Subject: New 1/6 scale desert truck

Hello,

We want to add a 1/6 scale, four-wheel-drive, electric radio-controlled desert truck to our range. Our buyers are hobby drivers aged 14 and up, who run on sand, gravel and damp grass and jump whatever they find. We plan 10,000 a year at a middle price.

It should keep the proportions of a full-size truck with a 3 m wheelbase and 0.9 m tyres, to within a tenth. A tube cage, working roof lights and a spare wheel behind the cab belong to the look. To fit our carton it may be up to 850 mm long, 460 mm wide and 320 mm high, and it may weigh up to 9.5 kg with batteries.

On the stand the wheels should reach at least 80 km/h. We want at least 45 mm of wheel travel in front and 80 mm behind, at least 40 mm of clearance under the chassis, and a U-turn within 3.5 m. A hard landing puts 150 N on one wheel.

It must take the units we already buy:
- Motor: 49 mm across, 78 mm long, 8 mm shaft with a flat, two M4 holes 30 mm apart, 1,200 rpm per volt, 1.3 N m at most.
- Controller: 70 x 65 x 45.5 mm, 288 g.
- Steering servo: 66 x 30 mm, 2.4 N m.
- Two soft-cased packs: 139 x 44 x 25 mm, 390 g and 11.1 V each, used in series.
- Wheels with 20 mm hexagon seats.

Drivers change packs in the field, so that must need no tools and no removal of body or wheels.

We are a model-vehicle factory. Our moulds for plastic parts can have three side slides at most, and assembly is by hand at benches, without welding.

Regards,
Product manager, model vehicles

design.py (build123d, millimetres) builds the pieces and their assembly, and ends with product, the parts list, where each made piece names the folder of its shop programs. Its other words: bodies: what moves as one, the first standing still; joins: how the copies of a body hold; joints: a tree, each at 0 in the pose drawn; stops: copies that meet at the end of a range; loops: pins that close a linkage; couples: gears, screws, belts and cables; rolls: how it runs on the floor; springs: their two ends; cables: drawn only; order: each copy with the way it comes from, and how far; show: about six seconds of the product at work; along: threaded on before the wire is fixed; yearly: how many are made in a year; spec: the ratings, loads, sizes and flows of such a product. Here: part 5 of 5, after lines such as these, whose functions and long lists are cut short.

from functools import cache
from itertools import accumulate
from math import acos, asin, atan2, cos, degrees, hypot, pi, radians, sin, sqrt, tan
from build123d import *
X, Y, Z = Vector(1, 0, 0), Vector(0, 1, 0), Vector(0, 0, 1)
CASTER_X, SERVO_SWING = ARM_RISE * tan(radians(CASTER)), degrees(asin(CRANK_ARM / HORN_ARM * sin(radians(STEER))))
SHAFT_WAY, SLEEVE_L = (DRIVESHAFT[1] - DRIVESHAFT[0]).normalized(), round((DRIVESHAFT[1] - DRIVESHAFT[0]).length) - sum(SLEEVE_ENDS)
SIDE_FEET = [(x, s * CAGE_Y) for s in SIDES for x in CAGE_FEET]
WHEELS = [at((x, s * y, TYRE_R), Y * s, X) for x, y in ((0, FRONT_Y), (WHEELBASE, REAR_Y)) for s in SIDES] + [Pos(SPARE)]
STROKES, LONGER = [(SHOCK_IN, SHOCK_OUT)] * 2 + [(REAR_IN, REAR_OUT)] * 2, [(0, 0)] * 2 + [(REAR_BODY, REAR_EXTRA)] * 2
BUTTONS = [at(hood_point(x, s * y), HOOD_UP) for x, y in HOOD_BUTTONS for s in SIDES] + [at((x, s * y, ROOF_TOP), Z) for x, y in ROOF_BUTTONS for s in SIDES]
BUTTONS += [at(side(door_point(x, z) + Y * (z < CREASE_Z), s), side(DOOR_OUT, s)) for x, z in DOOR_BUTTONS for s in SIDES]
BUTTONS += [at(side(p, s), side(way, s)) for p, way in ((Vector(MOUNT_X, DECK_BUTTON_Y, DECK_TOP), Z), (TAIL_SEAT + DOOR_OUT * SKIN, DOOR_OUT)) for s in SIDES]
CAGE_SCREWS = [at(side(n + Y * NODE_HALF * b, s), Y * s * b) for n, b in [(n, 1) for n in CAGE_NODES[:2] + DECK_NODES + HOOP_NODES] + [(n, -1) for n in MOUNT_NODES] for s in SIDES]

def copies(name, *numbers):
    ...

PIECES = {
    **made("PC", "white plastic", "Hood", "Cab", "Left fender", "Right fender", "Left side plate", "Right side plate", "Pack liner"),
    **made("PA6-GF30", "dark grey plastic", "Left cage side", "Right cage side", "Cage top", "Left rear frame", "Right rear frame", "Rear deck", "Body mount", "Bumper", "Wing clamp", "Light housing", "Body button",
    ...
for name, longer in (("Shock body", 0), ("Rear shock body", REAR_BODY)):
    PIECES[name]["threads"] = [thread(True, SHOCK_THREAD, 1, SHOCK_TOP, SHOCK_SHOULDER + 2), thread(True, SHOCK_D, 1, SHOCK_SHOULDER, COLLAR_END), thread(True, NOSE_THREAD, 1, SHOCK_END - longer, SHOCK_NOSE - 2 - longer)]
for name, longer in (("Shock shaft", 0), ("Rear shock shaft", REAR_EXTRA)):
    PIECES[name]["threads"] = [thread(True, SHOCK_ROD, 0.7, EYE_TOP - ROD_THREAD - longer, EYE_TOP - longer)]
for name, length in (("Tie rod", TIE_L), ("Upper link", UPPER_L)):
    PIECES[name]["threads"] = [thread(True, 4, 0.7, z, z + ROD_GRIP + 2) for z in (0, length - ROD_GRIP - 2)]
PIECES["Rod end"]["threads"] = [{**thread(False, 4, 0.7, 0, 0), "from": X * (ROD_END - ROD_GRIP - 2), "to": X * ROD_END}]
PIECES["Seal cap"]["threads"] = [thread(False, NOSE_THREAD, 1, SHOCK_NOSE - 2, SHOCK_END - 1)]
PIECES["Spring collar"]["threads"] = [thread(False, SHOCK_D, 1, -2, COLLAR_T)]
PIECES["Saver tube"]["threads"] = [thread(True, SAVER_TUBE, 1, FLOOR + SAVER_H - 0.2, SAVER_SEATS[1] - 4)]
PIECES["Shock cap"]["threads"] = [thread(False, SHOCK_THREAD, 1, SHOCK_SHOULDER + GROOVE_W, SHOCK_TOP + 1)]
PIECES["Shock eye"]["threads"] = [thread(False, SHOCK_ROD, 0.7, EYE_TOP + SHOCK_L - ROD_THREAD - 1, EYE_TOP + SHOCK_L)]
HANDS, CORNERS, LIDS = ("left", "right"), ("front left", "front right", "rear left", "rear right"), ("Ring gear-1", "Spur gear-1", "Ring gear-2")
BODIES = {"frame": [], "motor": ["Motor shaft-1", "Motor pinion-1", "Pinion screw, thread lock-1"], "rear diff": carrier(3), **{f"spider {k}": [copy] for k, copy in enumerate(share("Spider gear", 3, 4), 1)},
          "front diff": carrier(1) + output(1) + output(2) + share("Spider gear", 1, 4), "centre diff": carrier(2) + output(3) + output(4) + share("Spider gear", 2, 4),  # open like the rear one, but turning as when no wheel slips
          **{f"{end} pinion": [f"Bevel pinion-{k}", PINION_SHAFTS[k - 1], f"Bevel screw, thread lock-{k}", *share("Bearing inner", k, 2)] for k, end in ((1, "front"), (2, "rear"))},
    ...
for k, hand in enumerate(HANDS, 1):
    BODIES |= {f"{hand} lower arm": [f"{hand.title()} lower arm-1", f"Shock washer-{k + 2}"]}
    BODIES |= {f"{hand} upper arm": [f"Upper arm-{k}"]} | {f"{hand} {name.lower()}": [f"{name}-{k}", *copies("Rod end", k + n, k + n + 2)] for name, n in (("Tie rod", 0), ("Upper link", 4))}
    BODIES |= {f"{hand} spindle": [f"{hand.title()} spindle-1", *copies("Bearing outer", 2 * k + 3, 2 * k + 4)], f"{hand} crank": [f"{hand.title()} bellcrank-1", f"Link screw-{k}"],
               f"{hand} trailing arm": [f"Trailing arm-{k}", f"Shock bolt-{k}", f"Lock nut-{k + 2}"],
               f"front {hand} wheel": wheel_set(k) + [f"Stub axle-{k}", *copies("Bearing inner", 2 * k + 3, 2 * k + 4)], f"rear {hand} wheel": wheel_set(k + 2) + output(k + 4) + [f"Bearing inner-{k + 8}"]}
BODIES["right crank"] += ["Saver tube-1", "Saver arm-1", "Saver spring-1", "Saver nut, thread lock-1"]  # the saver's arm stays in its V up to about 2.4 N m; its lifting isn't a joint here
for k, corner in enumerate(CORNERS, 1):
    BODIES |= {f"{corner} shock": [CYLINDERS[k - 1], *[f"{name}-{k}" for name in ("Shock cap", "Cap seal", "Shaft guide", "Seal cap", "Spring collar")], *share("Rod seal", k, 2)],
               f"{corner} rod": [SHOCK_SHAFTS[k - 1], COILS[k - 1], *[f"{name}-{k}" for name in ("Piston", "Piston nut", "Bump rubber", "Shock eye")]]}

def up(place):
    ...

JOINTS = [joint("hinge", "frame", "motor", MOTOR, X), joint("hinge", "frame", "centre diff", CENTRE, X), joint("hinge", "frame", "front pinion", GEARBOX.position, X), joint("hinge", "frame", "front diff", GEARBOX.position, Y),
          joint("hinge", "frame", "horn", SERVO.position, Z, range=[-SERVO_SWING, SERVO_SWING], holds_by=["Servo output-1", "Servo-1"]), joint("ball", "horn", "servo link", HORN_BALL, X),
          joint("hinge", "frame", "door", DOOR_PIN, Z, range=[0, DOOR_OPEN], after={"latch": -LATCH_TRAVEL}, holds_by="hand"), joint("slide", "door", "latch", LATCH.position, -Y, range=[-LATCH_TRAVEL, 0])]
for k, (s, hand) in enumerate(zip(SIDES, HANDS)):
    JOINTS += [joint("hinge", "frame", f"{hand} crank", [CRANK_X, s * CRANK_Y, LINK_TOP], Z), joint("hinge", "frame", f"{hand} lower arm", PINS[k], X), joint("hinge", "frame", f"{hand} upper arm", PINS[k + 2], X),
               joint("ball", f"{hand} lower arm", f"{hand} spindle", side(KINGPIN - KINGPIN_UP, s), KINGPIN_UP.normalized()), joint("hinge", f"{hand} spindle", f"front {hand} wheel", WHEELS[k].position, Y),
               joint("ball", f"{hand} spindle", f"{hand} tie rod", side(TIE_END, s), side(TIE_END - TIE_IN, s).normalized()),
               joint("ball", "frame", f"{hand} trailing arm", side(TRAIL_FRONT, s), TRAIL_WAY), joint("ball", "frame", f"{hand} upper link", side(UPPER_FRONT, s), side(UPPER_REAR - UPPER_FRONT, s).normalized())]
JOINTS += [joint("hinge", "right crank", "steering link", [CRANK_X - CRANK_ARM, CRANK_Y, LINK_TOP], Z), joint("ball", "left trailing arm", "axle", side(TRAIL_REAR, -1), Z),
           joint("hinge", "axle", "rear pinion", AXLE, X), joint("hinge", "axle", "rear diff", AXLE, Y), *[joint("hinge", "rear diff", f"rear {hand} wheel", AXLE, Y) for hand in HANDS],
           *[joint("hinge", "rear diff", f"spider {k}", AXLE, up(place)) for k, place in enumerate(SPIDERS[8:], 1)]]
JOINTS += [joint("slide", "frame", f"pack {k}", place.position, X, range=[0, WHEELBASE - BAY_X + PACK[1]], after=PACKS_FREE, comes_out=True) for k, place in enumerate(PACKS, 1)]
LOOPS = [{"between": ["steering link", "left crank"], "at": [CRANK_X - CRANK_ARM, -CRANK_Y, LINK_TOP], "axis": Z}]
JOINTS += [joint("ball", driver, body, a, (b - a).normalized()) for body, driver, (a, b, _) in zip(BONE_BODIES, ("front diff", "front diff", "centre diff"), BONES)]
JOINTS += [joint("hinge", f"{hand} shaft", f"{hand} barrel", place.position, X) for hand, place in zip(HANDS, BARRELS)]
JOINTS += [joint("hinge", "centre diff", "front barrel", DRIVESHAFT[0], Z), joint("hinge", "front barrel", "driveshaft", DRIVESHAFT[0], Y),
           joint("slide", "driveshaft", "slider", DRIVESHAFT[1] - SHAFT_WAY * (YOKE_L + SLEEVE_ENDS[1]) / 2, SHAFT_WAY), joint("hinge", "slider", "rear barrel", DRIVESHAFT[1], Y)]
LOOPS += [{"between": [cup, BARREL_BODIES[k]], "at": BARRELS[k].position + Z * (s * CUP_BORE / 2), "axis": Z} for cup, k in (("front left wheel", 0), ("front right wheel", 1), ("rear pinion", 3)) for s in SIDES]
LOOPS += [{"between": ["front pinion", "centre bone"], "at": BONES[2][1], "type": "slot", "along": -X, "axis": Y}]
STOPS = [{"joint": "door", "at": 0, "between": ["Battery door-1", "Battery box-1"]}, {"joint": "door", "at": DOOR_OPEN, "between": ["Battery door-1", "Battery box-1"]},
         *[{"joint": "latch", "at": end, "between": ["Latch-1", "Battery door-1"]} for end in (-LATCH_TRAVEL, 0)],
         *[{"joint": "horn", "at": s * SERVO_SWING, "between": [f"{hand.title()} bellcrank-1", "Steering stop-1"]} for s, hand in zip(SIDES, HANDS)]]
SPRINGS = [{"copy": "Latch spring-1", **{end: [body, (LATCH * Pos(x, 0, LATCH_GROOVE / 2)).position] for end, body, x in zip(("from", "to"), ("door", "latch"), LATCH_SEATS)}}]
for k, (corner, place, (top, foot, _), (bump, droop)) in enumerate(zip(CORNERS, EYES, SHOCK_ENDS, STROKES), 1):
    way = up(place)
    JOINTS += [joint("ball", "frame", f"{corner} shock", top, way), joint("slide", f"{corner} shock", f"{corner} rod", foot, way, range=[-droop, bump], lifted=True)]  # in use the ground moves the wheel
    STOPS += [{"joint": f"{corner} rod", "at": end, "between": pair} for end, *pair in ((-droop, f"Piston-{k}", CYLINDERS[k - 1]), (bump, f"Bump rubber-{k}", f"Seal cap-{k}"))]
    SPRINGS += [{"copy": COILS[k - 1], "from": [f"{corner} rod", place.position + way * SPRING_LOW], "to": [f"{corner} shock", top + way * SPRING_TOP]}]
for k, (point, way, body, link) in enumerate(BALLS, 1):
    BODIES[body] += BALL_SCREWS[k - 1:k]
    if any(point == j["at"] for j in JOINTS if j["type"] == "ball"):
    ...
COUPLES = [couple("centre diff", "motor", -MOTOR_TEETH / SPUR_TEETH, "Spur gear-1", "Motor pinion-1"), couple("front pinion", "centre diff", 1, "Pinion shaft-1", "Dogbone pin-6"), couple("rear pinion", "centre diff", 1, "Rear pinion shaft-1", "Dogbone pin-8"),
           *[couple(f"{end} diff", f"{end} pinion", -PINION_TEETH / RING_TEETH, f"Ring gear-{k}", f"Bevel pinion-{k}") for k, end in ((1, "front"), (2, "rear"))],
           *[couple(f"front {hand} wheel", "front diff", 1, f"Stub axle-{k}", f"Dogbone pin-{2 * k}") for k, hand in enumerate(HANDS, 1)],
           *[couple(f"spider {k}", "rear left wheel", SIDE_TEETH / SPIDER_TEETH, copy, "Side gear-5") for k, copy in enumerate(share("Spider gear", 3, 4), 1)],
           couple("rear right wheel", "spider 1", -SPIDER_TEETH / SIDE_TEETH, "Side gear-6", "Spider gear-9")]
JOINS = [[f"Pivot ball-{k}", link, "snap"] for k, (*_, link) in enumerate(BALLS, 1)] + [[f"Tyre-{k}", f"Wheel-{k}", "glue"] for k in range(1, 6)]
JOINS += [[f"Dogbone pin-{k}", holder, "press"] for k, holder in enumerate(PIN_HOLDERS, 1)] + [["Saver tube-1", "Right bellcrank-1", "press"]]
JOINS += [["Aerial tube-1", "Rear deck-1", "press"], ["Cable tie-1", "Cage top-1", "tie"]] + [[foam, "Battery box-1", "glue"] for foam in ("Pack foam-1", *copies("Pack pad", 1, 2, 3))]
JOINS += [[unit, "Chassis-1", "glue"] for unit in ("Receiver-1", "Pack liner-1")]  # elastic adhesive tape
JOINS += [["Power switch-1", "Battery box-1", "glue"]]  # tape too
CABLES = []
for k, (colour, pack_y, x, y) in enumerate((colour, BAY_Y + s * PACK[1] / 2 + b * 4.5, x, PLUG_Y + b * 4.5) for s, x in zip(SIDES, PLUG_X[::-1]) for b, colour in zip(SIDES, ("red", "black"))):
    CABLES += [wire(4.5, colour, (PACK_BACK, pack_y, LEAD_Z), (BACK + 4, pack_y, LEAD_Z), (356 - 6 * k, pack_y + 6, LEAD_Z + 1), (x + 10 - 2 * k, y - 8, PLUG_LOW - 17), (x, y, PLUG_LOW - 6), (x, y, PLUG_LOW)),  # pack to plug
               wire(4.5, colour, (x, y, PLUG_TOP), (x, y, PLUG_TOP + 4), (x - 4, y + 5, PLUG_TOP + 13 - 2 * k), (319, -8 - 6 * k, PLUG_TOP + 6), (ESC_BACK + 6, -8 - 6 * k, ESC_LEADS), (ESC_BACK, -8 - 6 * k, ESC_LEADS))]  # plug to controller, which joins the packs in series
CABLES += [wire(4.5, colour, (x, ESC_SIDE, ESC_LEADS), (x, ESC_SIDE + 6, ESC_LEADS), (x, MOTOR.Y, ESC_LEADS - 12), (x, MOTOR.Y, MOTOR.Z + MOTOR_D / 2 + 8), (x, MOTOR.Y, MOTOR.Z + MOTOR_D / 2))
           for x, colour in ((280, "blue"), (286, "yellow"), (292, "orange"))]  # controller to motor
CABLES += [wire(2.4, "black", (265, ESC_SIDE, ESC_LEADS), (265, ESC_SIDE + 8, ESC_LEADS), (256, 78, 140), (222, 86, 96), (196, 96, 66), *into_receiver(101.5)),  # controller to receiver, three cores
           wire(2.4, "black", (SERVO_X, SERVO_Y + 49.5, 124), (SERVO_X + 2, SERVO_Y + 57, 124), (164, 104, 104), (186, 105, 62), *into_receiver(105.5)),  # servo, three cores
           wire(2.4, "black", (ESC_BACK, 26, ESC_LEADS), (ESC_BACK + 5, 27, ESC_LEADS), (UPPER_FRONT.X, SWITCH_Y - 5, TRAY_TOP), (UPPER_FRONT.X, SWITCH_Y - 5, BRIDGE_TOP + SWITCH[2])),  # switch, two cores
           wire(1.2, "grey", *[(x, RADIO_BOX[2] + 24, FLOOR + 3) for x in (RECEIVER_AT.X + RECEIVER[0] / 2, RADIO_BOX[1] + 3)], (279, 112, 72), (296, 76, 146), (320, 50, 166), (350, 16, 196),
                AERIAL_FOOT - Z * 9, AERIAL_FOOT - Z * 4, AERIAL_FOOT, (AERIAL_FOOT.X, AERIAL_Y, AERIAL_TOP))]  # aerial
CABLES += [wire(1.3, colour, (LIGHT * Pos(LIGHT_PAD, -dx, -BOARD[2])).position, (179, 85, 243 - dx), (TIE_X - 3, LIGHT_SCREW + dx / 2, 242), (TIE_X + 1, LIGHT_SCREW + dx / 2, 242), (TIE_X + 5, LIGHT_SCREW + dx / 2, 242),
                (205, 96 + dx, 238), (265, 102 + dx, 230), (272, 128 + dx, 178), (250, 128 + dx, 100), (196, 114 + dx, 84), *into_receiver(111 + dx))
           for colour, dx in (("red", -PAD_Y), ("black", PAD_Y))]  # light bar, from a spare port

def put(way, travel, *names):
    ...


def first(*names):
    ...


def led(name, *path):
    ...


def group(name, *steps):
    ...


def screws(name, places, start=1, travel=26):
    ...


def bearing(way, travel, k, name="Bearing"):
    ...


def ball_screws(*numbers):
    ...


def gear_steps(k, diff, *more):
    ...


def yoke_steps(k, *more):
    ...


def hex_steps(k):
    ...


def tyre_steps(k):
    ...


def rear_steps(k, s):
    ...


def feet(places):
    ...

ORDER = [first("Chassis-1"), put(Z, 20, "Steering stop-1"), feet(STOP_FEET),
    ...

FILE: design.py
         put(Z, 30, "Controller tray-1"), put(Z, 30, *copies("Tray screw", 1, 2, 3, 4)), put(Z, 45, "Speed controller-1", *copies("Battery plug", 1, 2)), put(Z, 50, *copies("Unit screw", *range(1, 7))),
         group("axle", first("Axle base-1"), *gear_steps(2, 3, bearing(-Y, 24, 9), bearing(Y, 24, 10)), put(Z, 40, "Axle top-1"), put(Z, 40, *copies("Case screw", *range(5, 17))), *hex_steps(3), *hex_steps(4),
               yoke_steps(2), put(-X, 15, "@yoke 2"), put(Z, 18, "Dogbone pin-8")),
         put(SHAFT_WAY, 40, "@axle"), *rear_steps(1, -1), *rear_steps(2, 1),

         group("tail", first("Rear deck-1"), put(Z, 12, "Aerial tube-1"), put(-Z, 90, "Spare stud-1"), put(Z, 16, "Stud nut, thread lock-1"),
               put(-Y, 20, "Left rear frame-1"), put(Y, 20, "Shock brace-1", "Hoop brace-1"), put(Y, 20, "Right rear frame-1"), *screws("Cage screw", CAGE_SCREWS[4:14], 5),
               put(-Y, 20, "Body mount-1"), put(Y, 20, "Body mount-2"), *screws("Cage screw", CAGE_SCREWS[14:], 15), put(-Y, 15, "Left side plate-1"), put(Y, 15, "Right side plate-1"),
               put(-Y, 14, *copies("Plate screw", 1, 2)), put(Y, 14, *copies("Plate screw", 3, 4))),
         put(Z, 150, "@tail"), put(-Y, 22, "Frame screw-1"), put(Y, 22, "Frame screw-2"), put(-X, 16, *copies("Shock washer", 5, 6)), *ball_screws(13, 14),
         group("roof", first("Cage top-1"), put(-X, 15, "Light board-1"), put(-X, 15, "Light housing-1"), put(-X, 14, *copies("Light screw", 1, 2)), {"put": ["Cable tie-1"], "in_place": "tied"}),
         put(Z, 40, "@roof"), put(-X, 14, "Tower screw-1"), put(-Y, 30, "Left cage side-1"), put(Y, 30, "Right cage side-1"), feet(SIDE_FEET),
         *screws("Cage screw", CAGE_SCREWS[:4]), put(-Y, 27, "Roof screw-1"), put(Y, 27, "Roof screw-2"), put(Z, 14, *copies("Stay screw", 1, 2)),
         put(Z, 180, "Left fender-1", "Right fender-1"), put(Z, 220, "Cab-1"), led("Hood-1", X * -18, Z * 150), *screws("Body button", BUTTONS, travel=10), *screws("Button screw", BUTTONS, travel=14),
         *[step for k in range(1, 5) for step in (tyre_steps(k), put(up(WHEELS[k - 1]), 70, f"@wheel {k}"), put(up(WHEELS[k - 1]), 20, f"Wheel nut-{k}"))],
         tyre_steps(5), put(Z, 50, "@wheel 5"), group("clamp", first("Wing clamp-1"), put(Z, 10, "Lock nut-5")), put(Z, 20, "@clamp")]

product = {
    "name": "1/6 scale four-wheel-drive electric radio-controlled desert truck", "yearly": 10000,
    "pieces": PIECES, "bodies": BODIES, "joins": JOINS, "joints": JOINTS, "stops": STOPS, "loops": LOOPS, "couples": COUPLES, "springs": SPRINGS, "cables": CABLES, "order": ORDER,
    "rolls": {"along": -X, "wheels": [["front left wheel", "Tyre-1"], ["front right wheel", "Tyre-2"], ["rear diff", "Tyre-3"], ["rear diff", "Tyre-4"]], "driven_by": "rear diff"},  # straight ahead; all four wheels drive
    "spec": {"size": [760, 418, 278], "grams": 8200, "volts": 22.2, "rpm": 26600, "use": "outdoor", "loads": [{"joint": "motor", "newton_metres": 1.3}, {"joint": "horn", "newton_metres": 2.4}] + [{"on": f"Tyre-{k}", "newtons": 150, "way": Z} for k in (1, 3)]},  # a wheel in a hard landing
    "show": [{"light": True, "seconds": 0.5}, {"move": {"horn": SERVO_SWING}, "seconds": 0.7}, {"move": {"horn": -SERVO_SWING}, "seconds": 0.9}, {"move": {"horn": 0}, "seconds": 0.5},
             {"move": {"motor": -2880}, "seconds": 2.5, "steady": True}, *[{"move": {f"{corner} rod": part * bump for corner, (bump, _) in zip(CORNERS, STROKES)}, "seconds": 0.6} for part in (1, 0)]]}
